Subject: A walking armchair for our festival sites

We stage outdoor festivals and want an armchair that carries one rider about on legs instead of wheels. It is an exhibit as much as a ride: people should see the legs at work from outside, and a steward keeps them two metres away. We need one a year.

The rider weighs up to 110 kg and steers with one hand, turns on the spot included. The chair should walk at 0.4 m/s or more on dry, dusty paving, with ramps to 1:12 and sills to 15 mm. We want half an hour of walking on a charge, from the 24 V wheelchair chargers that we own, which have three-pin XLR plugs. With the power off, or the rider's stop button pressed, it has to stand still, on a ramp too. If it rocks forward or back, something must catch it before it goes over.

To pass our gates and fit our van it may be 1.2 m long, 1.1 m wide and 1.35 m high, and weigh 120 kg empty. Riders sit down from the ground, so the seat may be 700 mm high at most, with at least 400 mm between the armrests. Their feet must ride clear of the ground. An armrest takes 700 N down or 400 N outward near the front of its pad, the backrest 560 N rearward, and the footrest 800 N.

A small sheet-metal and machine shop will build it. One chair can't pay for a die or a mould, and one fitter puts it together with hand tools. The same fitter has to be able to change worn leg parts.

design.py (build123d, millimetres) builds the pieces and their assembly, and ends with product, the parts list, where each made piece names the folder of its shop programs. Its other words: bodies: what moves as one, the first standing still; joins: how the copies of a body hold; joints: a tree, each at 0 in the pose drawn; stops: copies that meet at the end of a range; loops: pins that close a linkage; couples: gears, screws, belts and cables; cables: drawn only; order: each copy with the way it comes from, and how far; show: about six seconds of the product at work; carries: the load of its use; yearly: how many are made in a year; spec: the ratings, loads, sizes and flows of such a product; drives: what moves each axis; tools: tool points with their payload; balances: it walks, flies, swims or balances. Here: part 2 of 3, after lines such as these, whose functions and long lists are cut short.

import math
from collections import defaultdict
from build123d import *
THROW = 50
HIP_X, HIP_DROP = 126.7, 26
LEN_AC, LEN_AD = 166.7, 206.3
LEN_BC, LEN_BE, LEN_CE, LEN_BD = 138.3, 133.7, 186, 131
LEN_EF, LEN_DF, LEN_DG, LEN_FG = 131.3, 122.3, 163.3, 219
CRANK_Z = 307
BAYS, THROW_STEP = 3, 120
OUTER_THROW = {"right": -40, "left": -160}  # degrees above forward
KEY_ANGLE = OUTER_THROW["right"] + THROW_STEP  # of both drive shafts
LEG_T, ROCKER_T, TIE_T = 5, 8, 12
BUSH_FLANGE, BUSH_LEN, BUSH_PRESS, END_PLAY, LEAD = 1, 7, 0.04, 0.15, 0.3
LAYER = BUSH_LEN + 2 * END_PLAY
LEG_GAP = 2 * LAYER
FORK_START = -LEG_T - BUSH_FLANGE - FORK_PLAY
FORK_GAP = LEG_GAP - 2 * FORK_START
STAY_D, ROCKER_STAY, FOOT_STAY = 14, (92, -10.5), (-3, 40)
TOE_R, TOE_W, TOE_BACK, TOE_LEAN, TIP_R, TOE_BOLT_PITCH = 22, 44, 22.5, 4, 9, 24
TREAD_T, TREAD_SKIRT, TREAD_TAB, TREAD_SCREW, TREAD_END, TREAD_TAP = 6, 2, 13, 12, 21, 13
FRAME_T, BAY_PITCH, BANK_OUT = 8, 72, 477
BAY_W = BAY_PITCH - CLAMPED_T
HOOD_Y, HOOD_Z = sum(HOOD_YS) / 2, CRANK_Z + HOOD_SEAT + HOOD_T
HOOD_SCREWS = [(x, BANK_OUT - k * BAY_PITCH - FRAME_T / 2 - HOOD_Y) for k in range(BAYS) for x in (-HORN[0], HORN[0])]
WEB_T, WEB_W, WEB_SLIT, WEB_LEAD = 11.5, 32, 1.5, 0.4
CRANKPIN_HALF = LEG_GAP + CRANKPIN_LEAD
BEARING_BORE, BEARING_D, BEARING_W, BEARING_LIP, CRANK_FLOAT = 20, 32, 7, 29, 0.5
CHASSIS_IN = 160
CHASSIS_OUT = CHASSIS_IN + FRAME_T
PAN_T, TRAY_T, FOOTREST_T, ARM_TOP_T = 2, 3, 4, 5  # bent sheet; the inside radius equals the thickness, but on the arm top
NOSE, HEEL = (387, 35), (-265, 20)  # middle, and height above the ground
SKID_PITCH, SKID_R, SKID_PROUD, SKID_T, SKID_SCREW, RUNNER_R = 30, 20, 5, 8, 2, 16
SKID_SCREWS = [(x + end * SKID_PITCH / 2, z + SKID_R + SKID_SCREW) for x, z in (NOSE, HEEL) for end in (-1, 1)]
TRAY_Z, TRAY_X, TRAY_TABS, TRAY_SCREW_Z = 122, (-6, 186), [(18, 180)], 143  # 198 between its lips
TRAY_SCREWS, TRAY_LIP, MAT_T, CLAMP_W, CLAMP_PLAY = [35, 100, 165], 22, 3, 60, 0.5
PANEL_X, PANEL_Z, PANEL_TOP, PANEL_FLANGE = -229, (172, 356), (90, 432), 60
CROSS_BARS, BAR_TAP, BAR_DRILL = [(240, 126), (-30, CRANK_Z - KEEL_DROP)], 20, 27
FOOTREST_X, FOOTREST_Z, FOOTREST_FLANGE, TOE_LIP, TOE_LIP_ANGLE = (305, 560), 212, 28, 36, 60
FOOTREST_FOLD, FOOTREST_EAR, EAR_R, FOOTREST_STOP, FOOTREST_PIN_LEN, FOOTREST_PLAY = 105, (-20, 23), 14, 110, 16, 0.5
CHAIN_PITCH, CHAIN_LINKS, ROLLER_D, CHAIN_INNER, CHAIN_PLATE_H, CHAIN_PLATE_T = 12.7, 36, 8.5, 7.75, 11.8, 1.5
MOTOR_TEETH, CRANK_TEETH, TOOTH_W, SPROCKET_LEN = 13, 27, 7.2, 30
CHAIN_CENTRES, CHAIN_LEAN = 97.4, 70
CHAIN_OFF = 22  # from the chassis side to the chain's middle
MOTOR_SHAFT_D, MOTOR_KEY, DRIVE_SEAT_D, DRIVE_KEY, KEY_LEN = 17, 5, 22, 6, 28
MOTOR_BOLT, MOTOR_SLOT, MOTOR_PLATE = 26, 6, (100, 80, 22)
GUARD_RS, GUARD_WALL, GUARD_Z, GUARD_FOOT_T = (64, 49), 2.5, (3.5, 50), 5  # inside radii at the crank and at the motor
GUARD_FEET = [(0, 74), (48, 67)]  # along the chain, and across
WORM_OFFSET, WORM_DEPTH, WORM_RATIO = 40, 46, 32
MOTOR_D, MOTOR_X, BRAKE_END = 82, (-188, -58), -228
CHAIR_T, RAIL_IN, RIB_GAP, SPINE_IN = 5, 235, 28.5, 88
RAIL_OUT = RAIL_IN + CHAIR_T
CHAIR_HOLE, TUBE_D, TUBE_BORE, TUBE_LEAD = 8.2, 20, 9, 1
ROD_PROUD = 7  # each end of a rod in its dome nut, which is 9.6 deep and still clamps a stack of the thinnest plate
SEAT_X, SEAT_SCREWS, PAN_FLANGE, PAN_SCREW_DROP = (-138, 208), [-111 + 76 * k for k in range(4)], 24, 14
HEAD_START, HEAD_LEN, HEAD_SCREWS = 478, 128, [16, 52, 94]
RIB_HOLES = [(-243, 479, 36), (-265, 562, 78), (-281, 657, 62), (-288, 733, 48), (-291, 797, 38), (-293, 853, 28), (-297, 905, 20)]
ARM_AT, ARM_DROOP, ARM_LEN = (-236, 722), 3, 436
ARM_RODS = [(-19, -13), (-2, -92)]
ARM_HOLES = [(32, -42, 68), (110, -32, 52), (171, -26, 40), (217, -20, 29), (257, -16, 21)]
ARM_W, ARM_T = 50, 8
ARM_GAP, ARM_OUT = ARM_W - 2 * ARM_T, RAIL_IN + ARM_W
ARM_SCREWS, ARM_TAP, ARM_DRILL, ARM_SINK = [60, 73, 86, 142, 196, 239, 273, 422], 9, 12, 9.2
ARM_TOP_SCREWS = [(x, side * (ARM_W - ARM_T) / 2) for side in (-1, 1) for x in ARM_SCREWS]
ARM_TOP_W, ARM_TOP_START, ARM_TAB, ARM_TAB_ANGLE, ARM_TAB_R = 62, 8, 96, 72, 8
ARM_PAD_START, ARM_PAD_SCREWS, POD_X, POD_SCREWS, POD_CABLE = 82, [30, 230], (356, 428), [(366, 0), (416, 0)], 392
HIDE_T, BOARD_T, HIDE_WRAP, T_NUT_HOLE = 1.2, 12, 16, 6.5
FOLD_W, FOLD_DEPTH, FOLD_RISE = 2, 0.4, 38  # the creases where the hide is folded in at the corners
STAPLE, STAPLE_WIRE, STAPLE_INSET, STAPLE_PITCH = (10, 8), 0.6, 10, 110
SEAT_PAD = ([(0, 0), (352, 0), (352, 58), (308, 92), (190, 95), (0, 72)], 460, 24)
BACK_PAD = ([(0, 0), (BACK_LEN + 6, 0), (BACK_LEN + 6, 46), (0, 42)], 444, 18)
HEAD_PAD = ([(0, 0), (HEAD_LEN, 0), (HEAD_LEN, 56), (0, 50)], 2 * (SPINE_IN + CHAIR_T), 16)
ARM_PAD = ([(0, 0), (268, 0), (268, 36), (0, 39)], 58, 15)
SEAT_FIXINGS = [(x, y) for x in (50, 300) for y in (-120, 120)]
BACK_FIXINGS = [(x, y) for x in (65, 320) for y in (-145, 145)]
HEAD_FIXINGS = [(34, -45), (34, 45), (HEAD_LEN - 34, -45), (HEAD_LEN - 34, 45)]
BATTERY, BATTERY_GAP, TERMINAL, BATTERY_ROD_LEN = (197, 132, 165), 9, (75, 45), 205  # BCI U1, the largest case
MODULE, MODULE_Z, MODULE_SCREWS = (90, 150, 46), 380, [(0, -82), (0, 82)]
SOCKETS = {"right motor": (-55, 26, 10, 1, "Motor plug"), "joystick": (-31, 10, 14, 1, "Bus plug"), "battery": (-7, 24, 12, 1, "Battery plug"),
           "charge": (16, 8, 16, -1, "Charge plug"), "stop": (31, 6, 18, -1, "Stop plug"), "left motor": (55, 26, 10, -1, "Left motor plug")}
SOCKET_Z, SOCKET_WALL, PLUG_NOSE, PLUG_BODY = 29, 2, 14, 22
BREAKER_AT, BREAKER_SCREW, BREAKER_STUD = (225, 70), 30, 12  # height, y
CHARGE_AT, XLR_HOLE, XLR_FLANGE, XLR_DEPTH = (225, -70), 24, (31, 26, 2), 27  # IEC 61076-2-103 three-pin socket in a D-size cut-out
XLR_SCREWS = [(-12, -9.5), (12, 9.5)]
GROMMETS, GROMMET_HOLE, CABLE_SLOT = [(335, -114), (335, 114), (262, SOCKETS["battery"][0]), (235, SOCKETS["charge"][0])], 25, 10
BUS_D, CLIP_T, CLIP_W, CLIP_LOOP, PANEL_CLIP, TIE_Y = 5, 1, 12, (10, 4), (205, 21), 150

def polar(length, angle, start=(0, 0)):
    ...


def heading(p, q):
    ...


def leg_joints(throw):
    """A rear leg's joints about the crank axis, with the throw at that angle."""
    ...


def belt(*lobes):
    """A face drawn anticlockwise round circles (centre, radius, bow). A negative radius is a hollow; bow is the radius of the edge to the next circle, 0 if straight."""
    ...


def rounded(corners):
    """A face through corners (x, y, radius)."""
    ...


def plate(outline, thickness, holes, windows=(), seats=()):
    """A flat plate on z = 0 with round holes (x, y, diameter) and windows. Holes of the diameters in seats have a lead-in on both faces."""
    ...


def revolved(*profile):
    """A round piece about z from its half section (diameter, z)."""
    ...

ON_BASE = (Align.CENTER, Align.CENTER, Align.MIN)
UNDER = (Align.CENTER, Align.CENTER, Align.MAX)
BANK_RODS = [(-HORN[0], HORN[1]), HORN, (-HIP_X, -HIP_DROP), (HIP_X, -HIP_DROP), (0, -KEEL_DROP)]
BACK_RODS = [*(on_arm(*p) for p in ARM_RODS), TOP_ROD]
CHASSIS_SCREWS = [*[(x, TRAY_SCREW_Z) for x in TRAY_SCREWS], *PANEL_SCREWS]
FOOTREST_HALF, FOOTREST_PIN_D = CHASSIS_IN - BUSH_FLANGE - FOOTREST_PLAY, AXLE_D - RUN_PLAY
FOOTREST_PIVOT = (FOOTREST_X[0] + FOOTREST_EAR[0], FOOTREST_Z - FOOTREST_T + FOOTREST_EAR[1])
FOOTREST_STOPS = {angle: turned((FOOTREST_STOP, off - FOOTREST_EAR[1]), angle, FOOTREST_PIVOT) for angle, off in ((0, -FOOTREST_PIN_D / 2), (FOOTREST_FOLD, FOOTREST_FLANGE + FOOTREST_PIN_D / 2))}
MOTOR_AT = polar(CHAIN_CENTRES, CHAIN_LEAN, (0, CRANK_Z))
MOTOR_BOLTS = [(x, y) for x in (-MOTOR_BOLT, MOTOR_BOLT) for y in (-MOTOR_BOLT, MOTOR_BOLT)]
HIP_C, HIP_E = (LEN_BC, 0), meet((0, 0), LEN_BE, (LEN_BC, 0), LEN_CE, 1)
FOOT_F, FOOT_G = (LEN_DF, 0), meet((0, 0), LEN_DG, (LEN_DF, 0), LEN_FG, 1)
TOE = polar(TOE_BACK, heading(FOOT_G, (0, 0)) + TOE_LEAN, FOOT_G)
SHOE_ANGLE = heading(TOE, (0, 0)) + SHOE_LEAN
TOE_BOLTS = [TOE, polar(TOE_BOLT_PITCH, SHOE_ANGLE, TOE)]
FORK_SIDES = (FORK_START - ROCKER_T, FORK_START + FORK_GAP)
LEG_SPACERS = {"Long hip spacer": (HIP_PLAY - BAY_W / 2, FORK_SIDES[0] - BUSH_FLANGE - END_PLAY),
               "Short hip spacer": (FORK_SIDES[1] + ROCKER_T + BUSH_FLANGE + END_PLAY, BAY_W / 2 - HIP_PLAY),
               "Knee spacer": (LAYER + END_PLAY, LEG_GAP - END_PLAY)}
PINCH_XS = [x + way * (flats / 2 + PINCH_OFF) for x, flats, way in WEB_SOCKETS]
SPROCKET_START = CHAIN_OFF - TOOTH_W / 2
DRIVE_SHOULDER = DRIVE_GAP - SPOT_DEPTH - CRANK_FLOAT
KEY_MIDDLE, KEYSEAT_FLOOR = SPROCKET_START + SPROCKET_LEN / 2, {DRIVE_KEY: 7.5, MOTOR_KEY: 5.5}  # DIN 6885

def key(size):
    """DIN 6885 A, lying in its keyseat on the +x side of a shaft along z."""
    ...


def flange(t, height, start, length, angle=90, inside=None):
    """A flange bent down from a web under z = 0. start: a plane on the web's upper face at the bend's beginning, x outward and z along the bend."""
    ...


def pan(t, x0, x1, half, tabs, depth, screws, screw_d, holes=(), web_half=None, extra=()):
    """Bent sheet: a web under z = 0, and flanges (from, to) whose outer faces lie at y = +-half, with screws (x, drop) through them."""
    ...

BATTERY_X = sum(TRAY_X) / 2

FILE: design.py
def make_head_pan():
    return pan(PAN_T, 0, HEAD_LEN - 6, SPINE_IN, [(0, HEAD_LEN - 6)], PAN_FLANGE, [(x, PAN_SCREW_DROP) for x in HEAD_SCREWS], 5.5, [(*p, 5.5) for p in HEAD_FIXINGS])


def arm_beam_blank():
    outline = rounded([(-34, 0, 8), (-14, -113, 16), (230, -36, 700), (ARM_LEN, -17, 4), (ARM_LEN, 0, 2)])
    slot = belt(((285, -14), 7, 0), ((408, -10), 3, 0))
    return plate(outline, ARM_T, ARM_HOLES + [(*p, CHAIR_HOLE) for p in ARM_RODS], [slot])


def make_arm_beam():
    with BuildPart() as beam:
        add(arm_beam_blank())
        with Locations([Plane((x, 0, ARM_T / 2), z_dir=(0, 1, 0)) for x in ARM_SCREWS]):
            Cylinder(2, ARM_TAP, align=UNDER, mode=Mode.SUBTRACT)  # M4
            Cylinder(1.65, ARM_DRILL, align=UNDER, mode=Mode.SUBTRACT)
    return beam.part


def make_arm_top():
    """Drawn upside down; its tip turns up as a guard for the hand."""
    holes = [(ARM_PAD_START + x, 5.5) for x in ARM_PAD_SCREWS] + [(POD_CABLE, 26)]  # the plug passes through
    with BuildPart() as part:
        with BuildSketch():
            with Locations((ARM_TOP_START, 0)):
                Rectangle(ARM_LEN - ARM_TOP_START, ARM_TOP_W, align=(Align.MIN, Align.CENTER))
            for x, d in holes:
                with Locations((x, 0)):
                    Circle(d / 2, mode=Mode.SUBTRACT)
        extrude(amount=-ARM_TOP_T)
        add(flange(ARM_TOP_T, ARM_TAB, Plane((ARM_LEN, ARM_TOP_W / 2, 0), x_dir=(1, 0, 0), z_dir=(0, -1, 0)), ARM_TOP_W, ARM_TAB_ANGLE, ARM_TAB_R))
        fillet([e for e in part.edges() if abs(e.length - ARM_TOP_T) < 1e-6 and (e.center().X < ARM_TOP_START + 1 or e.center().Z < -ARM_TAB / 2)], 5)
        with Locations(POD_SCREWS):
            Hole(2.25)
        with Locations(Pos(0, 0, -ARM_TOP_T) * Rot(180, 0, 0)), Locations(ARM_TOP_SCREWS):
            CounterSinkHole(2.25, ARM_SINK / 2, counter_sink_angle=90)
    return part.part


def pad_body(pad, inset, start):
    """A cushion's shape, so far inside its hide's outer face, from that height up."""
    profile, width, radius = pad
    with BuildPart(mode=Mode.PRIVATE) as part:
        with BuildSketch(Plane.XZ):
            Polygon(*[(x, z or -2 * radius) for x, z in profile], align=None)
            if inset:
                offset(amount=-inset, kind=Kind.INTERSECTION)
        extrude(amount=width / 2 - inset, both=True)
        fillet(part.edges().filter_by(lambda e: e.bounding_box().max.Z > 0), radius - inset)
        split(bisect_by=Plane.XY.offset(start))
    return part.part


def pad_plan(pad, inset):
    profile, width, radius = pad
    length = profile[1][0]
    with BuildSketch(mode=Mode.PRIVATE) as plan:
        with Locations((length / 2, 0)):
            RectangleRounded(length - 2 * inset, width - 2 * inset, max(radius - inset, 3))
    return plan.sketch


def board(pad, fixings):
    """Plywood, rebated all round so that the hide's edge lies flush"""
    with BuildPart() as part:
        extrude(pad_plan(pad, HIDE_WRAP), HIDE_T)
        extrude(Pos(0, 0, HIDE_T) * pad_plan(pad, HIDE_T), BOARD_T - HIDE_T)
        with Locations(fixings):
            Hole(T_NUT_HOLE / 2)
    return part.part


def foam(pad):
    with BuildPart() as part:
        add(pad_body(pad, HIDE_T, BOARD_T))
    return part.part


def hide(pad):
    """Pulled over the pad and folded in at the corners; its edge is then turned under the board, glued and stapled."""
    profile, width, radius = pad
    with BuildPart() as part:
        add(pad_body(pad, 0, 0))
        add(pad_body(pad, HIDE_T, HIDE_T), mode=Mode.SUBTRACT)
        extrude(pad_plan(pad, HIDE_WRAP), HIDE_T, mode=Mode.SUBTRACT)
        for side in (-1, 1):
            with BuildSketch(Plane.XZ.offset(side * width / 2)):
                for (x, z), way in ((profile[-1], 1), (profile[2], -1)):
                    top = (x + way * (radius + FOLD_W), z - radius)
                    foot = (top[0] + way * (top[1] - 2 * HIDE_T) / math.tan(math.radians(FOLD_RISE)), 2 * HIDE_T)
                    with Locations(((top[0] + foot[0]) / 2, (top[1] + foot[1]) / 2)):
                        SlotCenterToCenter(math.dist(top, foot), FOLD_W, rotation=heading(top, foot))
            extrude(amount=FOLD_DEPTH, both=True, mode=Mode.SUBTRACT)
    return part.part


def staple_places(pad):
    """Evenly along the four sides of the hide's edge."""
    length, width = pad[0][1][0], pad[1]

    def row(span):
        count = math.ceil((span - 2 * STAPLE_INSET) / STAPLE_PITCH)
        return [span * (k + 0.5) / count for k in range(count)]

    return [*[Pos(x, side * (width / 2 - STAPLE_INSET)) for x in row(length) for side in (-1, 1)],
            *[Pos(x, y - width / 2) * Rot(0, 0, 90) for y in row(width) for x in (STAPLE_INSET, length - STAPLE_INSET)]]


ARM_FIXINGS = [(x, 0) for x in ARM_PAD_SCREWS]


def make_seat_board():
    return board(SEAT_PAD, SEAT_FIXINGS)


def make_seat_foam():
    return foam(SEAT_PAD)


def make_seat_cover():
    return hide(SEAT_PAD)


def make_back_board():
    return board(BACK_PAD, BACK_FIXINGS)


def make_back_foam():
    return foam(BACK_PAD)


def make_back_cover():
    return hide(BACK_PAD)


def make_head_board():
    return board(HEAD_PAD, HEAD_FIXINGS)


def make_head_foam():
    return foam(HEAD_PAD)


def make_head_cover():
    return hide(HEAD_PAD)


def make_arm_board():
    return board(ARM_PAD, ARM_FIXINGS)


def make_arm_foam():
    return foam(ARM_PAD)


def make_arm_cover():
    return hide(ARM_PAD)


# ---------------------------------------------------------------- standard parts
def socket_screw(d, length, head, flats, depth):
    """head: its half section from the shank up to the top face."""
    top = head[-1][1]
    with BuildPart() as part:
        add(revolved((0, -length), (d - 1, -length), (d, 0.5 - length), *head, (0, top)))
        with BuildSketch(Plane.XY.offset(top)):
            RegularPolygon(flats / 2, 6, major_radius=False)
        extrude(amount=-depth, mode=Mode.SUBTRACT)
    return part.part


BUTTON_HEADS = {3: (5.7, 1.65), 4: (7.6, 2.2), 5: (9.5, 2.75), 6: (10.5, 3.3), 8: (14, 4.4)}
SUNK_HEAD = 2.24  # times the thread's diameter, ISO 10642


def button_screw(d, length):
    head, high = BUTTON_HEADS[d]
    return socket_screw(d, length, [(d, 0), (head, 0), (head, 0.15 * high), (0.9 * head, 0.4 * high), (0.7 * head, 0.75 * high), (0.5 * head, high)], 0.6 * d, 0.55 * high)


def flange_screw(d, length):
    (head, high), rim = BUTTON_HEADS[d], {6: 13.6, 8: 17.8}[d]
    return socket_screw(d, length, [(d, 0), (rim, 0), (rim, 0.35 * high), (0.95 * head, 0.35 * high), (0.75 * head, 0.75 * high), (0.5 * head, high)], 0.6 * d, 0.55 * high)


def sunk_screw(d, length):
    return socket_screw(d, length, [(d, (1 - SUNK_HEAD) * d / 2), (SUNK_HEAD * d, 0)], 0.6 * d, 0.4 * d)


def cap_screw(d, length):
    head = {6: 10}[d]
    return socket_screw(d, length, [(d, 0), (head, 0), (head, d - 0.6), (head - 1, d)], head / 2, 0.55 * d)


FLATS = {3: 5.5, 5: 8, 6: 10, 8: 13, 10: 16}


def hexagon_part(d, high, *round_part):
    with BuildPart() as part:
        with BuildSketch():
            RegularPolygon(FLATS[d] / 2, 6, major_radius=False)
            if round_part[0][0]:
                Circle(d / 2, mode=Mode.SUBTRACT)
        extrude(amount=high)
        add(revolved(*round_part))
    return part.part


def lock_nut(d):
    high, top = {3: (2.4, 4), 5: (4.7, 6.2), 6: (5.2, 7), 8: (6.8, 9.2), 10: (8.4, 11.4)}[d]
    return hexagon_part(d, high, (d, high), (0.94 * FLATS[d], high), (0.8 * FLATS[d], top), (d, top))


FLANGE_NUTS = {6: (14.2, 1.1, 7.3), 8: (17.9, 1.2, 9.4)}  # ISO 7044: the flange's diameter and rim, and the height


def flange_nut(d):
    rim, thick, high = FLANGE_NUTS[d]
    return hexagon_part(d, high, (d, 0), (rim, 0), (rim, thick), (d, 2.5 * thick))


def dome_nut(d):
    r = 0.475 * FLATS[d]
    dome = [(2 * r * math.cos(math.radians(a)), 2 * d - r + r * math.sin(math.radians(a))) for a in (0, 25, 50, 72)]
    return hexagon_part(d, 0.8 * d, (d, 0.8 * d), (2 * r, 0.8 * d), *dome, (0, 2 * d), (0, 1.2 * d), (d, 1.2 * d))


def hex_bolt(d, length):
    return hexagon_part(d, 5.3, (0, -length), (d - 1.2, -length), (d, 0.6 - length), (d, 0), (0, 0))


def stud(d, length):
    return revolved((0, -length), (d - 1.2, -length), (d, 0.6 - length), (d, 0), (0, 0))


def ring(d, bore, high):
    return revolved((bore, 0), (d, 0), (d, high), (bore, high))


def t_nut():
    return revolved((5, -8), (T_NUT_HOLE + 0.04, -8), (T_NUT_HOLE + 0.04, 0), (17, 0), (17, 1), (5, 1))


def staple():
    """Its crown is sunk flush in the hide, on z = 0."""
    crown, leg = STAPLE
    with BuildPart() as part:
        Box(crown, 1, leg, align=ON_BASE)
        with Locations((0, 0, STAPLE_WIRE)):
            Box(crown - 2 * STAPLE_WIRE, 1, leg, align=ON_BASE, mode=Mode.SUBTRACT)
    return part.part


def grommet():
    bore, rim = GROMMET_HOLE - 6, GROMMET_HOLE + 5
    return revolved((bore, -TRAY_T - 2), (rim, -TRAY_T - 2), (rim, -TRAY_T), (GROMMET_HOLE, -TRAY_T), (GROMMET_HOLE, 0), (rim, 0), (rim, 2), (bore, 2))


def cable_clip():
    """P-clip; its screw stands on the origin, and the cable runs along x."""
    with BuildPart() as part:
        with BuildSketch(Plane.YZ):
            with Locations((-CLIP_W / 2, 0)):
                Rectangle(CLIP_W / 2 + CLIP_LOOP[0], CLIP_T, align=(Align.MIN, Align.MIN))
            with Locations(CLIP_LOOP):
                Circle(CLIP_LOOP[1] - 0.2)
                Circle(BUS_D / 2, mode=Mode.SUBTRACT)
        extrude(amount=CLIP_W / 2, both=True)
        Hole(2.65)
    return part.part


TIED_OFF = (TUBE_D + BUS_D) / 2 + 0.1


def cable_tie():
    """Round a tube on the origin and the cable beside it."""
    def loop(grow):
        return belt(((0, 0), TUBE_D / 2 + grow, 0), ((TIED_OFF, 0), BUS_D / 2 + grow, 0))

    return plate(loop(1.2), 4.8, [], [loop(0)])


# ---------------------------------------------------------------- bought units
def pitch_radius(teeth):
    return CHAIN_PITCH / 2 / math.sin(math.pi / teeth)


SPROCKET_SCREW = SPROCKET_START + 16


def sprocket(teeth, bore, key_size):
    r, key_top = pitch_radius(teeth), KEYSEAT_FLOOR[key_size] + key_size
    with BuildPart() as part:
        with BuildSketch(Plane.XY.offset(SPROCKET_START)):
            Circle(r + 3.2)
            with PolarLocations(r, teeth):
                add(belt(((0, 0), ROLLER_D / 2 + 0.03, 0), ((5, 0), 6.7, 0)), mode=Mode.SUBTRACT)
        extrude(amount=TOOTH_W)
        with Locations((0, 0, SPROCKET_START)):
            Cylinder(key_top + 8.5, SPROCKET_LEN, align=ON_BASE)
            Cylinder(bore / 2, SPROCKET_LEN, align=ON_BASE, mode=Mode.SUBTRACT)
            Box(key_top + 0.3, key_size + 0.03, SPROCKET_LEN, align=(Align.MIN, Align.CENTER, Align.MIN), mode=Mode.SUBTRACT)
        with Locations(Plane((0, 0, SPROCKET_SCREW), z_dir=(1, 0, 0))):
            Cylinder(2.5, 30, align=ON_BASE, mode=Mode.SUBTRACT)
    return part.part


def chain_rollers():
    """The rollers' centres, anticlockwise from the crank sprocket, and the angle of a seat on the motor sprocket."""
    big, small, crank = pitch_radius(CRANK_TEETH), pitch_radius(MOTOR_TEETH), (0, CRANK_Z)
    open_by = 90 - math.degrees(math.asin((big - small) / CHAIN_CENTRES))
    up, down = CHAIN_LEAN - open_by, CHAIN_LEAN + open_by
    wrap_big, wrap_small = (360 - 2 * open_by) / 360 * CRANK_TEETH, 2 * open_by / 360 * MOTOR_TEETH
    run = (CHAIN_LINKS - wrap_big - wrap_small) / 2
    first = (KEY_ANGLE - down) / 360 * CRANK_TEETH % 1

    def between(p, q, f):
        return (p[0] + (q[0] - p[0]) * f, p[1] + (q[1] - p[1]) * f)

    def roller(s):
        if s < wrap_big:
            return polar(big, down + s * 360 / CRANK_TEETH, crank)
        if s < wrap_big + run:
            return between(polar(big, up, crank), polar(small, up, MOTOR_AT), (s - wrap_big) / run)
        if s < CHAIN_LINKS - run:
            return polar(small, up + (s - wrap_big - run) * 360 / MOTOR_TEETH, MOTOR_AT)
        return between(polar(small, down, MOTOR_AT), polar(big, down, crank), (s - CHAIN_LINKS + run) / run)

    return [roller(first + n) for n in range(CHAIN_LINKS)], up + (first - wrap_big - run) % 1 * 360 / MOTOR_TEETH


ROLLERS, MOTOR_ANGLE = chain_rollers()


def chain():
    links = list(zip(ROLLERS, ROLLERS[1:] + ROLLERS[:1]))
    with BuildPart() as part:
        with BuildSketch():
            with Locations(ROLLERS):
                Circle(ROLLER_D / 2)
        extrude(amount=CHAIN_INNER / 2, both=True)
        for layer in (0, 1):
            for z in (CHAIN_INNER / 2 + layer * CHAIN_PLATE_T, -CHAIN_INNER / 2 - (layer + 1) * CHAIN_PLATE_T):
                with BuildSketch(Plane.XY.offset(z)):
                    with Locations([Pos((p[0] + q[0]) / 2, (p[1] + q[1]) / 2) * Rot(0, 0, heading(p, q)) for p, q in links[layer::2]]):
                        SlotCenterToCenter(CHAIN_PITCH, CHAIN_PLATE_H - layer)
                extrude(amount=CHAIN_PLATE_T)
    return part.part


WORM_Z, GEARBOX_FLANGE = -FRAME_T - WORM_DEPTH, 18


def gearbox():
    """The right-hand one; z is the output's axis, and z = 0 the chassis side's outer face."""
    worm_axis = Plane((0, -WORM_OFFSET, WORM_Z), z_dir=(-1, 0, 0)).location
    with BuildPart() as part:
        with BuildSketch(Plane.XY.offset(-FRAME_T)):
            RectangleRounded(2 * MOTOR_BOLT + 22, 2 * MOTOR_BOLT + 22, 11)
        extrude(amount=-GEARBOX_FLANGE)
        add(Pos(0, 0, WORM_Z) * revolved((0, -28), (78, -28), (88, -23), (88, 28), (0, 28)))
        add(worm_axis * revolved((0, -44), (38, -44), (44, -41), (44, 44), (MOTOR_D, 50), (MOTOR_D, -MOTOR_X[1]), (0, -MOTOR_X[1])))
        add(worm_axis * revolved((0, -37), (10.05, -37), (10.05, -26), (28, -26), (28, 46), (10.05, 46), (10.05, 60), (0, 60)), mode=Mode.SUBTRACT)
        add(Pos(0, 0, WORM_Z) * revolved((0, -25), (17.05, -25), (17.05, -16), (76, -16), (76, 16), (17.05, 16), (17.05, WORM_DEPTH), (0, WORM_DEPTH)), mode=Mode.SUBTRACT)
        with Locations([(x, y, -FRAME_T) for x, y in MOTOR_BOLTS]):
            Cylinder(4, GEARBOX_FLANGE - 1, align=UNDER, mode=Mode.SUBTRACT)
    return part.part


def output_shaft():
    """With its worm wheel."""
    d, end = MOTOR_SHAFT_D - 0.02, SPROCKET_START + SPROCKET_LEN
    wheel = [(d, -24), (d, -15.9), (30, -15.9), (30, -9), (62, -9), (62, 9), (30, 9), (30, 15.9), (d, 15.9)]
    with BuildPart() as part:
        add(revolved((0, WORM_Z - 24), *[(a, WORM_Z + z) for a, z in wheel], (d, end - 0.5), (d - 1, end), (0, end)))
        add(key(MOTOR_KEY), mode=Mode.SUBTRACT)
    return part.part


def rotor():
    """Worm, armature, commutator and brake disc on one shaft; z runs rearward from the output's axis."""
    steps = [(17, -25.9, 20), (54, 78, 148), (26, 154, 176), (56, 200, 204)]
    return revolved((0, -36), (10, -36), *[p for d, a, b in steps for p in ((10, a), (d, a), (d, b), (10, b))], (10, 214), (0, 214))


def stator():
    """Can, magnets, end shields and brush caps."""
    front, rear = -MOTOR_X[1], -MOTOR_X[0]
    with BuildPart() as part:
        with Locations((0, 0, 165)):
            Cylinder(9, MOTOR_D + 10, rotation=(0, 90, 0))
        Cylinder(13.2, rear, align=ON_BASE, mode=Mode.SUBTRACT)
        add(revolved((10.05, front), (MOTOR_D, front), (MOTOR_D, rear - 3), (MOTOR_D - 6, rear), (10.05, rear), (10.05, rear - 8), (74, rear - 8), (74, 150), (55, 150), (55, 76), (74, 76), (74, front + 8), (10.05, front + 8)))
    return part.part


def brake():
    """Spring-applied, with its release lever on top."""
    front, rear = -MOTOR_X[0], -BRAKE_END
    with BuildPart() as part:
        add(revolved((12, front), (74, front), (74, rear - 4), (66, rear), (0, rear), (0, 216), (12, 216), (12, 204.2), (60, 204.2), (60, 199.8), (12, 199.8)))
        with Locations((52, 0, 210)):
            Box(36, 12, 4)
        with Locations((72, 0, 210)):
            Sphere(8)
    return part.part


def battery():
    with BuildPart() as part:
        with BuildSketch():
            RectangleRounded(*BATTERY[:2], 5)
        extrude(amount=BATTERY[2])
        chamfer(part.edges().group_by(Axis.Z)[-1], 1)
        with Locations([(side * TERMINAL[0], TERMINAL[1], BATTERY[2]) for side in (-1, 1)]):
            Cylinder(8, 12, align=ON_BASE)
    return part.part


MODULE_BASE_T, MODULE_BOARD_Z = 6, 10


def module_base():
    """The power module's heat sink."""
    with BuildPart() as part:
        with BuildSketch():
            RectangleRounded(MODULE[0], 2 * MODULE_SCREWS[1][1] + 16, 8)
            with Locations(MODULE_SCREWS):
                Circle(2.75, mode=Mode.SUBTRACT)
        extrude(amount=MODULE_BASE_T)
        Box(60, 120, MODULE_BOARD_Z, align=ON_BASE)
    return part.part


def plug_nose(socket, grow=0):
    """Keyed by its sizes, by one clipped corner and, on a power plug, by the slot between its poles."""
    _, width, height, hand, _ = SOCKETS[socket]
    w, h = hand * (width / 2 + grow), height / 2 + grow
    with BuildSketch(mode=Mode.PRIVATE) as face:
        Polygon(*[(-w, -h), (w, -h), (w, h - 3), (w - 3 * hand, h), (-w, h)][::hand], align=None)
        if width > height:
            Rectangle(SOCKET_WALL - 2 * grow, 2 * height, mode=Mode.SUBTRACT)
    return face.sketch


def socket_mouth(y):
    return Plane((-MODULE[0] / 2, y, SOCKET_Z), x_dir=(0, 1, 0), z_dir=(1, 0, 0))


def module_board():
    """Two H-bridges, capacitors, main contactor, shunt, controller and six sockets."""
    top = MODULE_BOARD_Z + 1.6
    with BuildPart() as part:
        with Locations((0, 0, MODULE_BOARD_Z)):
            Box(MODULE[0] - 8, MODULE[1] - 8, 1.6, align=ON_BASE)
        with Locations((0, 0, top)):
            with Locations([(31, side * (18 + 14 * k)) for side in (-1, 1) for k in range(4)]):
                Box(15, 10, 4.5, align=ON_BASE)
            with Locations([(8, side * y) for side in (-1, 1) for y in (36, 57)]):
                Cylinder(9, 26, align=ON_BASE)
            with Locations((4, 0)):
                Box(28, 26, 25, align=ON_BASE)
            with Locations((30, 0), (-14, -30), (-14, 30)):
                Box(10, 10, 1.6, align=ON_BASE)
            for y, width, height, *_ in SOCKETS.values():
                with Locations((10 - MODULE[0] / 2, y)):
                    Box(20, width + 2 * SOCKET_WALL, SOCKET_Z + height / 2 + SOCKET_WALL - top, align=ON_BASE)
        for socket, (y, *_) in SOCKETS.items():
            extrude(socket_mouth(y) * plug_nose(socket), PLUG_NOSE, dir=(1, 0, 0), mode=Mode.SUBTRACT)
    return part.part


def module_cover():
    with BuildPart() as part:
        with Locations((0, 0, MODULE_BASE_T)):
            Box(*MODULE[:2], MODULE[2] - MODULE_BASE_T, align=ON_BASE)
            fillet(part.edges().filter_by(lambda e: e.center().Z > MODULE_BASE_T + 1), 4)
            Box(MODULE[0] - 5, MODULE[1] - 5, MODULE[2] - MODULE_BASE_T - 2.5, align=ON_BASE, mode=Mode.SUBTRACT)
        for y, width, height, *_ in SOCKETS.values():
            with Locations((-MODULE[0] / 2, y, MODULE_BOARD_Z + 1.4)):
                Box(10, width + 2 * SOCKET_WALL + 0.4, SOCKET_Z + height / 2 + SOCKET_WALL - MODULE_BOARD_Z - 1.2, align=ON_BASE, mode=Mode.SUBTRACT)
    return part.part


def plug(socket):
    with BuildPart() as part:
        Box(*[size + 2 * SOCKET_WALL for size in SOCKETS[socket][1:3]], PLUG_BODY, align=UNDER)
        extrude(plug_nose(socket, 0.01), PLUG_NOSE - 0.5)
    return part.part


def charge_socket():
    """For a wheelchair charger's XLR plug, whose shell is 19 across; its flange lies on z = 0."""
    with BuildPart() as part:
        with BuildSketch():
            RectangleRounded(*XLR_FLANGE[:2], 3.5)
            with Locations(XLR_SCREWS):
                Circle(1.6, mode=Mode.SUBTRACT)
        extrude(amount=XLR_FLANGE[2])
        Cylinder(XLR_HOLE / 2 - 0.2, TRAY_T - 0.2, align=UNDER)
        Cylinder(XLR_HOLE / 2 - 1, XLR_DEPTH, align=UNDER)
        with BuildSketch(Plane.XY.offset(XLR_FLANGE[2])):
            Circle(9.7)
            Circle(7.8, mode=Mode.SUBTRACT)
            with PolarLocations(4, 3, angular_range=270):
                Circle(1.25)
        extrude(amount=-18, mode=Mode.SUBTRACT)
    return part.part


def breaker():
    with BuildPart() as part:
        with BuildSketch():
            RectangleRounded(36, 2 * BREAKER_SCREW + 14, 6)
            with Locations((0, -BREAKER_SCREW), (0, BREAKER_SCREW)):
                Circle(2.75, mode=Mode.SUBTRACT)
        extrude(amount=4)
        Box(36, 44, 28, align=ON_BASE)
        Cylinder(5, 10, align=UNDER)  # reset button
        with Locations((0, -BREAKER_STUD, 28), (0, BREAKER_STUD, 28)):
            Cylinder(5, 12, align=ON_BASE)
    return part.part


POD_H, POD_TAP, STICK_X = 24, 13, 392


def pod_case():
    with BuildPart(mode=Mode.PRIVATE) as part:
        with BuildSketch():
            with Locations((sum(POD_X) / 2, 0)):
                RectangleRounded(POD_X[1] - POD_X[0], ARM_TOP_W - 6, 10)
        extrude(amount=POD_H)
        fillet(part.edges().group_by(Axis.Z)[-1], 4)
        with Locations(POD_SCREWS):
            Cylinder(2, POD_TAP, align=ON_BASE, mode=Mode.SUBTRACT)
        with Locations((POD_CABLE, 0)):
            Cylinder(5.5, ARM_TOP_T, align=UNDER)  # cable grip
    return part.part


STICK_Z = POD_H - 5


def joystick_pod():
    with BuildPart() as part:
        add(pod_case())
        with Locations((STICK_X, 0, STICK_Z)):
            Sphere(9.05, mode=Mode.SUBTRACT)
        with Locations((POD_X[1] - 12, -12, POD_H), (POD_X[1] - 12, 12, POD_H)):
            Cylinder(5, 4, align=ON_BASE)  # power button and speed knob
    return part.part


def joystick():
    """Under the right hand"""
    with BuildPart() as part:
        Sphere(9)
        add(revolved((0, 0), (7, 0), (7, 16), (14, 19), (24, 36), (24, 41), (18, 46), (0, 48)))
    return part.part


def stop_box():
    """Under the left hand"""
    with BuildPart() as part:
        add(pod_case())
        with Locations((STICK_X, 0, POD_H)):
            Cylinder(8.05, 14, align=UNDER, mode=Mode.SUBTRACT)
    return part.part


def stop_button():
    return revolved((0, -10), (16, -10), (16, 5), (32, 5), (32, 11), (24, 15), (0, 16))


# ---------------------------------------------------------------- assembly
PLACES, BODIES = defaultdict(list), defaultdict(list, frame=[])
JOINS, JOINTS, STOPS, LOOPS, COUPLES, DRIVES, CABLES = [], [], [], [], [], [], []
SIDES = {"right": -1, "left": 1}
ACROSS, UP, FORWARD, REARWARD = [0, 1, 0], [0, 0, 1], [1, 0, 0], [-1, 0, 0]
FLIP = Rot(180, 0, 0)


def fit(piece, place, body="frame"):
    """Sets a copy of a piece in its place and on its body, and gives its name."""
    PLACES[piece].append(place)
    BODIES[body].append(name := f"{piece}-{len(PLACES[piece])}")
    return name


def across(at, y, way, angle=0):
    """A place at (x, z) whose own z points along way times y, and whose own x rises by that angle."""
    return Plane((at[0], y, at[1]), x_dir=(math.cos(math.radians(angle)), 0, math.sin(math.radians(angle))), z_dir=(0, way, 0)).location


def point(place, *local):
    return list((place * Pos(*local)).position)


def way_of(place, *local):
    return list(Vector(point(place, *local)) - place.position)


def put(copies, way=None, travel=30):
    return {"put": copies if isinstance(copies, list) else [copies], **({"from": list(way), "travel": travel} if way else {})}


def group(name, steps, way, travel):
    return [{"group": name, "steps": steps}, put("@" + name, way, travel)]


def through_bay(copies, s, rise):
    """In through the open front of the battery bay, so much higher than its place, to the chassis side s."""
    return {"put": copies, "path": [[0, -s * 18, 0], [0, 0, rise], [750, 0, 0]]}


PLAIN, FLANGED = ("Screw", "Locknut"), ("Flange screw", "Flange nut")


def bolted(d, length, grip, places, body="frame", kind=PLAIN):
    """Button screws through a grip, with locknuts; each place's z points out of the face under the head."""
    screws = [fit(f"{kind[0]} M{d}x{length}", p, body) for p in places]
    nuts = [fit(f"{kind[1]} M{d}", p * Pos(0, 0, -grip) * FLIP, body) for p in places]
    return [put(screws, way_of(places[0], 0, 0, 1), length + 2), put(nuts, way_of(places[0], 0, 0, -1), length - grip + 2)]


def bushed(piece, place, body, bushes):
    """A link with its bushes (piece, place on the link) pressed in, as a group."""
    copy = fit(piece, place, body)
    pressed = [fit(name, place * at, body) for name, at in bushes]
    JOINS.extend([b, copy, "press"] for b in pressed)
    return {"group": copy.lower(), "steps": [put(copy), put(pressed, way_of(place * bushes[0][1], 0, 0, -1), 16)]}


def fit_toe(place, foot):
    shoe, pad = fit("Toe shoe", place, foot), fit("Toe pad", place, foot)
    JOINS.append([pad, shoe, "glue"])
    heads = [place * Plane((TREAD_SCREW, side * TOE_R, 0), z_dir=(0, side, 0)).location for side in (-1, 1)]
    return [put(shoe), put(pad, way_of(place, -1, 0, 0), 45), *[put(fit("Screw M5x16", p, foot), way_of(p, 0, 0, 1), 18) for p in heads]]

def fit_leg(name, crank, y, way, throw, outboard):
    """way is -1 for a rear leg and 1 for a front one, which is the same leg turned round. It is built round its hip axle and knee pin, which line up the bushes before the bolts are tightened."""
    bay = across((0, CRANK_Z), y, way, 90 + 90 * way)
    at = leg_joints(throw if way < 0 else 180 - throw)
    hip, foot, tie, rocker, upper, lower = (f"{name} {part}" for part in ("hip", "foot", "tie", "rocker", "upper coupler", "lower coupler"))
    top, bottom = [0, way, 0], [0, -way, 0]

    def along(start, end, z):
        return bay * Pos(*at[start], z) * Rot(0, 0, heading(at[start], at[end]))

    def laid(link_group):
        return [link_group, put("@" + link_group["group"], top, 40)]

    def coupler(piece, body, end, layer, length, far_bush):
        return laid(bushed(piece, along("A", end, layer * LAYER + END_PLAY + BUSH_FLANGE), body, [("Axle bush", Pos()), (far_bush, Pos(length, 0))]))

    def pair(piece, body, start, end, sides, t, bush_name):
        """Two plates whose bushes have their flanges outward."""
        return [bushed(piece, along(start, end, z), body, [(bush_name, seat)]) for z, seat in zip(sides, (Pos(), Pos(0, 0, t) * FLIP))]

    def from_below(link_group):
        return [link_group, put("@" + link_group["group"], bottom, 40)]

    def bolts(d, length, gap, t, pins, body, kind=PLAIN, facing=outboard):
        """Heads face outboard; the top joint's faces the nearer bank plate, over whose horn it sweeps"""
        head = Pos(0, 0, gap + t) if way == facing else Pos(0, 0, -t) * FLIP
        return bolted(d, length, gap + 2 * t, [p * head for p in pins], body, kind)

    hips = pair("Hip plate", hip, "B", "C", (-LEG_T, LEG_GAP), LEG_T, "Plate bush")
    feet = pair("Foot plate", foot, "D", "F", (-LEG_T, LEG_GAP), LEG_T, "Plate bush")
    fork = pair("Rocker", rocker, "B", "D", FORK_SIDES, ROCKER_T, "Rocker bush")
    hip_pins = [along("B", "C", 0) * Pos(*p) for p in (HIP_C, HIP_E)]
    foot_pins = [along("D", "F", 0) * Pos(*p) for p in (FOOT_F, *TOE_BOLTS, FOOT_STAY)]
    fork_pins = [along("B", "D", FORK_START) * Pos(*p) for p in ((LEN_BD, 0), ROCKER_STAY)]
    knee_pin, rocker_stay, foot_stay = fit("Knee pin", fork_pins[0], rocker), fit("Rocker stay", fork_pins[1], rocker), fit("Foot stay", foot_pins[-1], foot)
    JOINS.extend([pin, side["group"].capitalize(), "press"] for pin, sides in ((knee_pin, fork), (rocker_stay, fork), (foot_stay, feet)) for side in sides)
    steps = [hips[0], put("@" + hips[0]["group"]), put([fit("Top sleeve", hip_pins[0], hip), fit("Joint sleeve", hip_pins[1], hip)], top),
             *laid(bushed("Tie link", along("E", "F", (LEG_GAP - TIE_T) / 2), tie, [("Tie bush", Pos(x, 0)) for x in (0, LEN_EF)])),
             put(fit("Joint sleeve", foot_pins[0], foot), top), *from_below(feet[0]), put([foot_stay, knee_pin], top),
             *group(name + " toe", fit_toe(along("D", "F", LEG_GAP / 2) * Pos(*TOE) * Rot(0, 0, SHOE_ANGLE), foot), top, 50),
             *coupler("Lower coupler", lower, "D", 0, LEN_AD, "Axle bush"), put(fit("Knee spacer", along("D", "F", LEG_SPACERS["Knee spacer"][0]), rocker), top),
             *coupler("Upper coupler", upper, "C", 1, LEN_AC, "Pin bush"), *laid(hips[1]), *laid(feet[1]),
             put(fit("Hip axle", along("B", "C", -BAY_W / 2)), top, 70), *bolts(6, 35, LEG_GAP, LEG_T, hip_pins[:1], hip, facing=way), *bolts(6, 35, LEG_GAP, LEG_T, hip_pins[1:], hip),
             *bolts(6, 35, LEG_GAP, LEG_T, foot_pins[:1], foot), *bolts(6, 35, LEG_GAP, LEG_T, foot_pins[1:], foot, FLANGED),
             *from_below(fork[0]), put(rocker_stay, top), *laid(fork[1]),
             *bolts(8, 55, FORK_GAP, ROCKER_T, fork_pins[:1], rocker, FLANGED), *bolts(6, 55, FORK_GAP, ROCKER_T, fork_pins[1:], rocker, FLANGED),
             *[put(fit(piece, along("B", "C", LEG_SPACERS[piece][0])), end) for piece, end in (("Long hip spacer", bottom), ("Short hip spacer", top))]]
    for on, moves, pin, layers in (("frame", hip, "B", 1), ("frame", rocker, "B", 1), (crank, upper, "A", 1.5), (crank, lower, "A", 0.5), (hip, tie, "E", 1), (rocker, foot, "D", 1)):
        JOINTS.append({"name": moves, "type": "hinge", "on": on, "moves": moves, "at": point(bay, *at[pin], layers * LAYER), "axis": ACROSS})
    for a, b, pin, layers in ((upper, hip, "C", 1.5), (lower, rocker, "D", 0.5), (tie, foot, "F", 1)):
        LOOPS.append({"between": [a, b], "at": point(bay, *at[pin], layers * LAYER), "axis": ACROSS})
    return group(name + " leg", steps, [0, outboard, 0], 300)


def fit_bearing(place, shaft_copy, crank, way):
    """The step that presses a bearing on to its shaft, on the bench."""
    rings = [fit("Bearing outer ring", place), fit("Bearing inner ring", place, crank)]
    JOINS.append([rings[1], shaft_copy, "press"])
    return put(rings, way)


def fit_web(place, crank, out):
    """The step that slides a web on, its screws' heads upward, and a function that pinches socket 0 on a journal or 1 on a crankpin."""
    if way_of(place, 0, 1, 0)[2] < 0:
        place = place * Pos(0, 0, WEB_T) * FLIP
    web = fit("Crank web", place, crank)

    def pinch(socket, shaft_copy):
        head = place * Plane((PINCH_XS[socket], WEB_W / 2, WEB_T / 2), z_dir=(0, 1, 0)).location
        JOINS.append([web, shaft_copy, "clamp"])
        return put(fit("Cap screw M6x30", head, crank), way_of(head, 0, 0, 1), 32)

    return put(web, out, 300), pinch


def fit_bank(side):
    """One bank, stacked on its five rods from the chassis outward; nothing is pressed in place, and it comes apart by hand."""
    s, crank, axis = SIDES[side], f"{side} crank", (0, CRANK_Z)
    out, rods = [0, s, 0], [(x, CRANK_Z + z) for x, z in BANK_RODS]
    JOINTS.append({"name": crank, "type": "hinge", "on": "frame", "moves": crank, "at": [0, s * (CHASSIS_OUT - BEARING_W / 2), CRANK_Z], "axis": ACROSS})
    steps = [put([fit("Drive spacer", across(p, s * CHASSIS_OUT, s)) for p in rods], out, 120), put([fit("Bank rod", across(p, s * (BANK_OUT + 13), s)) for p in rods], out, 130),
             *[through_bay([fit(piece, across(p, s * y, -s)) for p in some], s, rise)
               for piece, y in (("Washer M10", CHASSIS_IN), ("Locknut M10", CHASSIS_IN - 2)) for some, rise in ((rods[:2], 40), (rods[2:4], -20), (rods[4:], 120))]]
    journal = f"Drive shaft-{len(PLACES['Drive shaft'])}"
    for k in range(BAYS, -1, -1):
        face = BANK_OUT - k * BAY_PITCH
        seat = across(axis, s * (face - FRAME_T - CRANK_FLOAT), s, KEY_ANGLE)
        if k < BAYS:
            journal = fit("Journal" if k else "End journal", seat, crank)
            steps += [*group(journal.lower(), [put(journal), fit_bearing(seat, journal, crank, out)], out, 300), pinch(0, journal)]
        steps.append(put(fit("Bank plate", across(axis, s * face, -s, 90 + 90 * -s)), out, 300))
        if not k:
            break
        middle, throw = face + BAY_W / 2, OUTER_THROW[side] - (k - 1) * THROW_STEP
        web, pinch = fit_web(across(axis, s * (middle - CRANKPIN_HALF - WEB_T), s, throw), crank, out)
        crankpin = fit("Crankpin", across(polar(THROW, throw, axis), s * middle, s, throw), crank)
        steps += [put(fit("Bearing ring", seat * Pos(0, 0, BEARING_W), crank), out, 300), web, pinch(0, journal), put(crankpin, out, 300), pinch(1, crankpin)]
        for way in (-s, s):
            steps += fit_leg(f"{side} {('outer', 'middle', 'inner')[k - 1]} {'rear' if way < 0 else 'front'}", crank, s * middle, way, throw, s)
        web, pinch = fit_web(across(axis, s * (middle + CRANKPIN_HALF), s, throw), crank, out)
        steps += [web, pinch(1, crankpin), put([fit("Bay spacer", across(p, s * face, s)) for p in rods if abs(p[0]) != HIP_X], out, 300)]
    washers = [("Large washer M10", 2.5)] * 2 + [("Washer M10", 2)] * 3
    hood = Pos(0, s * HOOD_Y, HOOD_Z) * Rot(0, 0, 90 - 90 * s)
    return steps + [put(fit("Large washer M8", seat * Pos(0, 0, BEARING_W), crank), out), put(fit("Screw M8x12", seat * Pos(0, 0, BEARING_W + 2), crank), out),
                    put([fit(name, across(p, s * BANK_OUT, s)) for p, (name, _) in zip(rods, washers)], out),
                    put([fit("Dome nut M10", across(p, s * (BANK_OUT + t), s)) for p, (_, t) in zip(rods, washers)], out),
                    put(fit("Leg hood", hood), UP, 320), put([fit("Screw M4x12", hood * Pos(*p)) for p in HOOD_SCREWS], UP, 14)]


def fit_chassis_side(side):
    """The side plate with its skids and its gearmotor; then the steps that add the chain drive."""
    s, crank, output, armature = SIDES[side], f"{side} crank", f"{side} output", f"{side} rotor"
    out, inward, y = [0, s, 0], [0, -s, 0], s * CHASSIS_OUT
    side_plate = fit(f"{side.title()} chassis side", across((0, 0), max(y, s * CHASSIS_IN), -1))
    shaft_at, output_at = across((0, CRANK_Z), y, s, KEY_ANGLE), across(MOTOR_AT, y, s, MOTOR_ANGLE)
    worm_at = Plane((MOTOR_AT[0], s * (CHASSIS_IN - WORM_DEPTH), MOTOR_AT[1] - WORM_OFFSET), x_dir=(0, 0, 1), z_dir=(-1, 0, 0)).location
    box, can, stopper = fit(f"{side.title()} gearbox", across(MOTOR_AT, y, -1)), fit("Motor stator", worm_at), fit("Motor brake", worm_at)
    wheel, worm = fit("Gearbox output", output_at, output), fit("Motor rotor", worm_at, armature)
    bolts = [fit("Bolt M8x25", across(MOTOR_AT, y + s * TRAY_T, s) * Pos(*p)) for p in MOTOR_BOLTS]
    steps = [put(side_plate), put([box, can, stopper, wheel, worm], inward, 70), put(fit("Motor plate", across(MOTOR_AT, y, s)), out, 60), put(bolts, out),
             put([fit("Skid", across(p, max(s * CHASSIS_IN, s * (CHASSIS_IN - SKID_T)), -1)) for p in (NOSE, HEEL)], inward),
             *bolted(6, 25, FRAME_T + SKID_T, [across(p, y, s) for p in SKID_SCREWS])]
    drive_shaft = fit("Drive shaft", shaft_at, crank)
    keyed, sprockets = [], []
    for piece, place, body, size in (("Crank sprocket", shaft_at, crank, DRIVE_KEY), ("Motor sprocket", output_at, output, MOTOR_KEY)):
        screw_at = place * Plane((KEYSEAT_FLOOR[size] + size + 8, 0, SPROCKET_SCREW), z_dir=(1, 0, 0)).location
        sprockets.append(fit(piece, place, body))
        keyed.append([put(fit(f"Key {size}", place, body), way_of(place, 1, 0, 0), 10), put(sprockets[-1], out, 120), put(fit("Set screw M5x8", screw_at, body), way_of(place, 1, 0, 0), 12)])
    bearings = [fit_bearing(shaft_at * Pos(0, 0, z), drive_shaft, crank, way) for z, way in ((-BEARING_W, inward), (DRIVE_SHOULDER, out))]
    drive = [*group(drive_shaft.lower(), [put(drive_shaft), *keyed[0], *bearings], out, 60), *keyed[1]]
    belt_copy = fit("Chain", across((0, 0), y + s * CHAIN_OFF, -1))
    JOINTS.extend([{"name": output, "type": "hinge", "on": "frame", "moves": output, "at": point(output_at, 0, 0, -2 * FRAME_T), "axis": ACROSS},
                   {"name": armature, "type": "hinge", "on": "frame", "moves": armature, "at": point(worm_at, 0, 0, -MOTOR_X[1]), "axis": REARWARD}])
    COUPLES.extend([{"follows": output, "drive": crank, "between": sprockets[::-1], "belt": belt_copy},
                    {"follows": armature, "drive": output, "ratio": WORM_RATIO, "between": [worm, wheel], "unit": True}])
    # 320 W at 4200 rpm is 0.73 N m; through 32:1 at 75% and 27:13 at 97% that is 35 N m, and 98 at the controller's 50 A; 63 rpm walk it at 0.48 m/s
    DRIVES.append({"joint": crank, "by": [can, worm], "rated": 35, "peak": 98, "speed": 379, "brake": True})
    drive.append({"put": [belt_copy], "in_place": "wound"})  # laid round both sprockets and closed with its connecting link
    guard_at = across((0, CRANK_Z), y, s, CHAIN_LEAN)
    for piece, half in (("Chain guard", 1), ("Mirrored chain guard", -1)):
        drive += [put(fit(piece, guard_at), way_of(guard_at, 0, half, 0), 60), put([fit("Screw M5x12", guard_at * Pos(u, half * v, GUARD_FOOT_T)) for u, v in GUARD_FEET], out, 60)]
    return steps, drive


PANEL_AT = Plane((PANEL_X, 0, 0), x_dir=(0, 0, 1), z_dir=(1, 0, 0)).location
MODULE_AT = Plane((PANEL_X - TRAY_T, 0, MODULE_Z), x_dir=(0, 0, 1), z_dir=(-1, 0, 0)).location
BATTERY_AT = [Pos(BATTERY_X, s * (BATTERY[1] + BATTERY_GAP) / 2, TRAY_Z + MAT_T) * Rot(0, 0, 90 + 90 * s) for s in (-1, 1)]
PANEL_CLIPS = [Plane((PANEL_X - TRAY_T, s * PANEL_CLIP[1], PANEL_CLIP[0]), x_dir=(0, 0, s), z_dir=(-1, 0, 0)).location for s in SIDES.values()]
TIES = [across(BACK_RODS[1], s * TIE_Y, s, heading(BACK_RODS[1], RIB_HOLES[2])) for s in SIDES.values()]
BREAKER_PLACE = PANEL_AT * Pos(BREAKER_AT[0], -BREAKER_AT[1])
CHARGE_PLACE = MODULE_AT * Pos(CHARGE_AT[0] - MODULE_Z, CHARGE_AT[1])


def fit_footrest():
    """The four stops; then the footrest with its bushes, and the pivot pins through them from the inside."""
    def pinned(s, *spots):
        pins = [fit("Footrest pin", across(p, s * CHASSIS_IN, -s)) for p in spots]
        return pins, [put(pins, [0, -s, 0]), *bolted(8, 35, FOOTREST_PIN_LEN + FRAME_T, [across(p, s * (CHASSIS_IN - FOOTREST_PIN_LEN), -s) for p in spots])]

    rest = fit("Footrest", Pos(0, 0, FOOTREST_Z - FOOTREST_T) * FLIP, "footrest")
    JOINTS.append({"name": "footrest", "type": "hinge", "on": "frame", "moves": "footrest", "at": [FOOTREST_PIVOT[0], 0, FOOTREST_PIVOT[1]], "axis": [0, -1, 0],
                   "range": [0, FOOTREST_FOLD], "holds_by": "hand"})
    stops, bench, pivots = [], [put(rest)], []
    for s in SIDES.values():
        pins, steps = pinned(s, *FOOTREST_STOPS.values())
        STOPS.extend({"joint": "footrest", "at": angle, "between": [rest, pin]} for angle, pin in zip(FOOTREST_STOPS, pins))
        JOINS.append([pressed := fit("Plate bush", across(FOOTREST_PIVOT, s * FOOTREST_HALF, -s), "footrest"), rest, "press"])
        stops += steps
        bench.append(put(pressed, [0, s, 0], 16))
        pivots += pinned(s, FOOTREST_PIVOT)[1]
    return [*stops, *group("footrest", bench, FORWARD, 200), *pivots]


def fit_chassis():
    """Tray, rear panel, cross bars and footrest between the two sides, then the banks and the batteries."""
    def screwed(s):
        places, in_tray = [across(p, s * CHASSIS_OUT, s) for p in CHASSIS_SCREWS], len(TRAY_SCREWS)
        screws, nuts = bolted(6, 20, FRAME_T + TRAY_T, places[:in_tray])
        return [screws, through_bay(nuts["put"], s, 100), *bolted(6, 20, FRAME_T + TRAY_T, places[in_tray:]), put([fit("Bolt M8x25", across(p, s * CHASSIS_OUT, s)) for p in CROSS_BARS], [0, s, 0])]

    panel, grommets = fit("Rear panel", PANEL_AT), [fit("Grommet", PANEL_AT * Pos(z, -y)) for z, y in GROMMETS]
    module = [fit(f"Power module {part}", MODULE_AT) for part in ("base", "board", "cover")]
    plugs = [fit(piece, MODULE_AT * socket_mouth(y).location) for y, *_, piece in SOCKETS.values()]
    JOINS.extend([p, module[1], "press"] for p in plugs)  # they push in and latch, and come out by hand
    panel_steps = [put(panel), put(grommets, FORWARD, 10), put(module, REARWARD), *bolted(5, 20, MODULE_BASE_T + TRAY_T, [MODULE_AT * Pos(*p, MODULE_BASE_T) for p in MODULE_SCREWS]),
                   put(fit("Breaker", BREAKER_PLACE), FORWARD), *bolted(5, 16, TRAY_T + 4, [BREAKER_PLACE * Pos(0, y, -TRAY_T) * FLIP for y in (-BREAKER_SCREW, BREAKER_SCREW)]),
                   put(fit("Charge socket", CHARGE_PLACE), REARWARD), *bolted(3, 10, XLR_FLANGE[2] + TRAY_T, [CHARGE_PLACE * Pos(*p, XLR_FLANGE[2]) for p in XLR_SCREWS]),
                   put([fit("Cable clip", p) for p in PANEL_CLIPS], REARWARD), *bolted(5, 12, CLIP_T + TRAY_T, [p * Pos(0, 0, CLIP_T) for p in PANEL_CLIPS])]
    floor = Pos(BATTERY_X, 0, TRAY_Z)
    clamp = floor * Pos(0, 0, 2 * MAT_T + BATTERY[2] + TRAY_T)
    tray, mat = fit("Battery tray", Pos(0, 0, TRAY_Z - TRAY_T) * FLIP), fit("Battery mat", floor)
    bar, pad = fit("Battery clamp", clamp), fit("Clamp pad", clamp * Pos(0, 0, -TRAY_T - MAT_T))
    JOINS.extend([[mat, tray, "glue"], [pad, bar, "glue"]])
    right, right_drive = fit_chassis_side("right")
    right_bank = fit_bank("right")
    left, left_drive = fit_chassis_side("left")
    return [*right, put(tray, ACROSS), put(mat, UP, 40), *group("rear panel", panel_steps, REARWARD, 100),
            put([fit("Cross bar", across(p, -CHASSIS_IN, 1)) for p in CROSS_BARS], ACROSS), *screwed(-1), *group("left side", left, ACROSS, 200), *screwed(1), *fit_footrest(),
            *right_drive, *right_bank, *left_drive, *fit_bank("left"),
            *[{"put": [fit("Battery", p)], "path": [[0, 0, 18], [110, 0, 0], [0, 0, 102], [500, 0, 0]]} for p in BATTERY_AT],
            {"group": "clamp", "steps": [put(bar), put(pad, [0, 0, -1])]}, {"put": ["@clamp"], "path": [[0, 0, 14], [500, 0, 0]]}, put(fit("Battery rod", clamp * Pos(0, 0, 13)), UP, 450),
            put(fit("Locknut M8", floor * Pos(0, 0, -TRAY_T) * FLIP), [0, 0, -1], 20), put(fit("Locknut M8", clamp), UP, 260),
            put(plugs, [0, 0, -1], 20)]


def fit_cushion(name, pad, place, fixings, pan_t, screw_length=12):
    """Upholstered aside, then screwed on from behind its pan."""
    wood, filling, cover = (fit(f"{name} {part}", place) for part in ("board", "foam", "cover"))
    nuts = [fit("T nut", place * Pos(*p, BOARD_T)) for p in fixings]
    JOINS.extend([*[[n, wood, "press"] for n in nuts], [filling, wood, "glue"], [cover, wood, "glue"]])  # the T-nuts also bite with four prongs
    front, behind = way_of(place, 0, 0, 1), way_of(place, 0, 0, -1)
    staples = [fit("Staple", place * p) for p in staple_places(pad)]
    return [*group(cover.lower(), [put(wood), put(nuts, front), put(filling, front), put(cover, front, 130), put(staples, behind, 10)], front, 40),
            put([fit(f"Screw M5x{screw_length}", place * Pos(*p, -pan_t) * FLIP) for p in fixings], behind, screw_length + 2)]


def arm_place(s):
    """On the beams' upper edge, midway between them; x runs along the arm."""
    return Pos(ARM_AT[0], s * (RAIL_IN + ARM_W / 2), ARM_AT[1]) * Rot(0, ARM_DROOP, 0)


def arm_clips(s):
    """Under the arm pad's screws, their loops inboard."""
    return [arm_place(s) * Pos(ARM_PAD_START + x, 0) * Rot(0, 0, 90 - 90 * s) * FLIP for x in ARM_PAD_SCREWS]


def fit_arm(side):
    s, arm = SIDES[side], arm_place(SIDES[side])
    up, down, deck = way_of(arm, 0, 0, 1), way_of(arm, 0, 0, -1), arm * Pos(0, 0, ARM_TOP_T)
    beams = [fit("Arm beam", arm * across((0, 0), y, -1)) for y in (-ARM_GAP / 2, ARM_W / 2)]
    tubes = [fit("Arm tube", arm * across(p, ARM_GAP / 2, -1)) for p in ARM_RODS]
    screws = [fit("Countersunk screw M4x12", deck * Pos(*p, (4 * SUNK_HEAD - ARM_SINK) / 2)) for p in ARM_TOP_SCREWS]
    if side == "right":
        unit = [fit("Joystick pod", deck), fit("Joystick", deck * Pos(STICK_X, 0, STICK_Z), "joystick")]
        JOINTS.append({"name": "joystick", "type": "ball", "on": "frame", "moves": "joystick", "at": point(deck, STICK_X, 0, STICK_Z), "axis": up,
                       "range": [-18, 18], "holds_by": unit})  # it keeps no setting: a spring in the pod returns it to the middle
    else:
        unit = [fit("Stop box", deck), fit("Stop button", deck * Pos(STICK_X, 0, POD_H), "stop button")]
        JOINTS.append({"name": "stop button", "type": "slide", "on": "frame", "moves": "stop button", "at": point(deck, STICK_X, 0, POD_H), "axis": down, "range": [0, 4], "holds_by": unit})
    steps = [put(beams[0]), put(tubes, ACROSS), put(beams[1], ACROSS), put(fit("Arm top", arm * FLIP), up), put(screws, up), put([fit("Cable clip", p) for p in arm_clips(s)], down),
             *fit_cushion("Arm", ARM_PAD, deck * Pos(ARM_PAD_START, 0), ARM_FIXINGS, ARM_TOP_T + CLIP_T, 16),
             put(unit, up, 10), put([fit("Screw M4x16", arm * Pos(*p) * FLIP) for p in POD_SCREWS], down, 32)]
    return [*group(f"{side} arm", steps, [0, s, 0], 80), put([fit("Dome nut M8", across(p, s * ARM_OUT, s)) for p in BACK_RODS[:2]], [0, s, 0])]


CHAIR_RODS = {name: 2 * (half + ROD_PROUD) for name, half in (("Seat rod", RAIL_OUT), ("Arm rod", ARM_OUT), ("Top rod", RAIL_IN))}
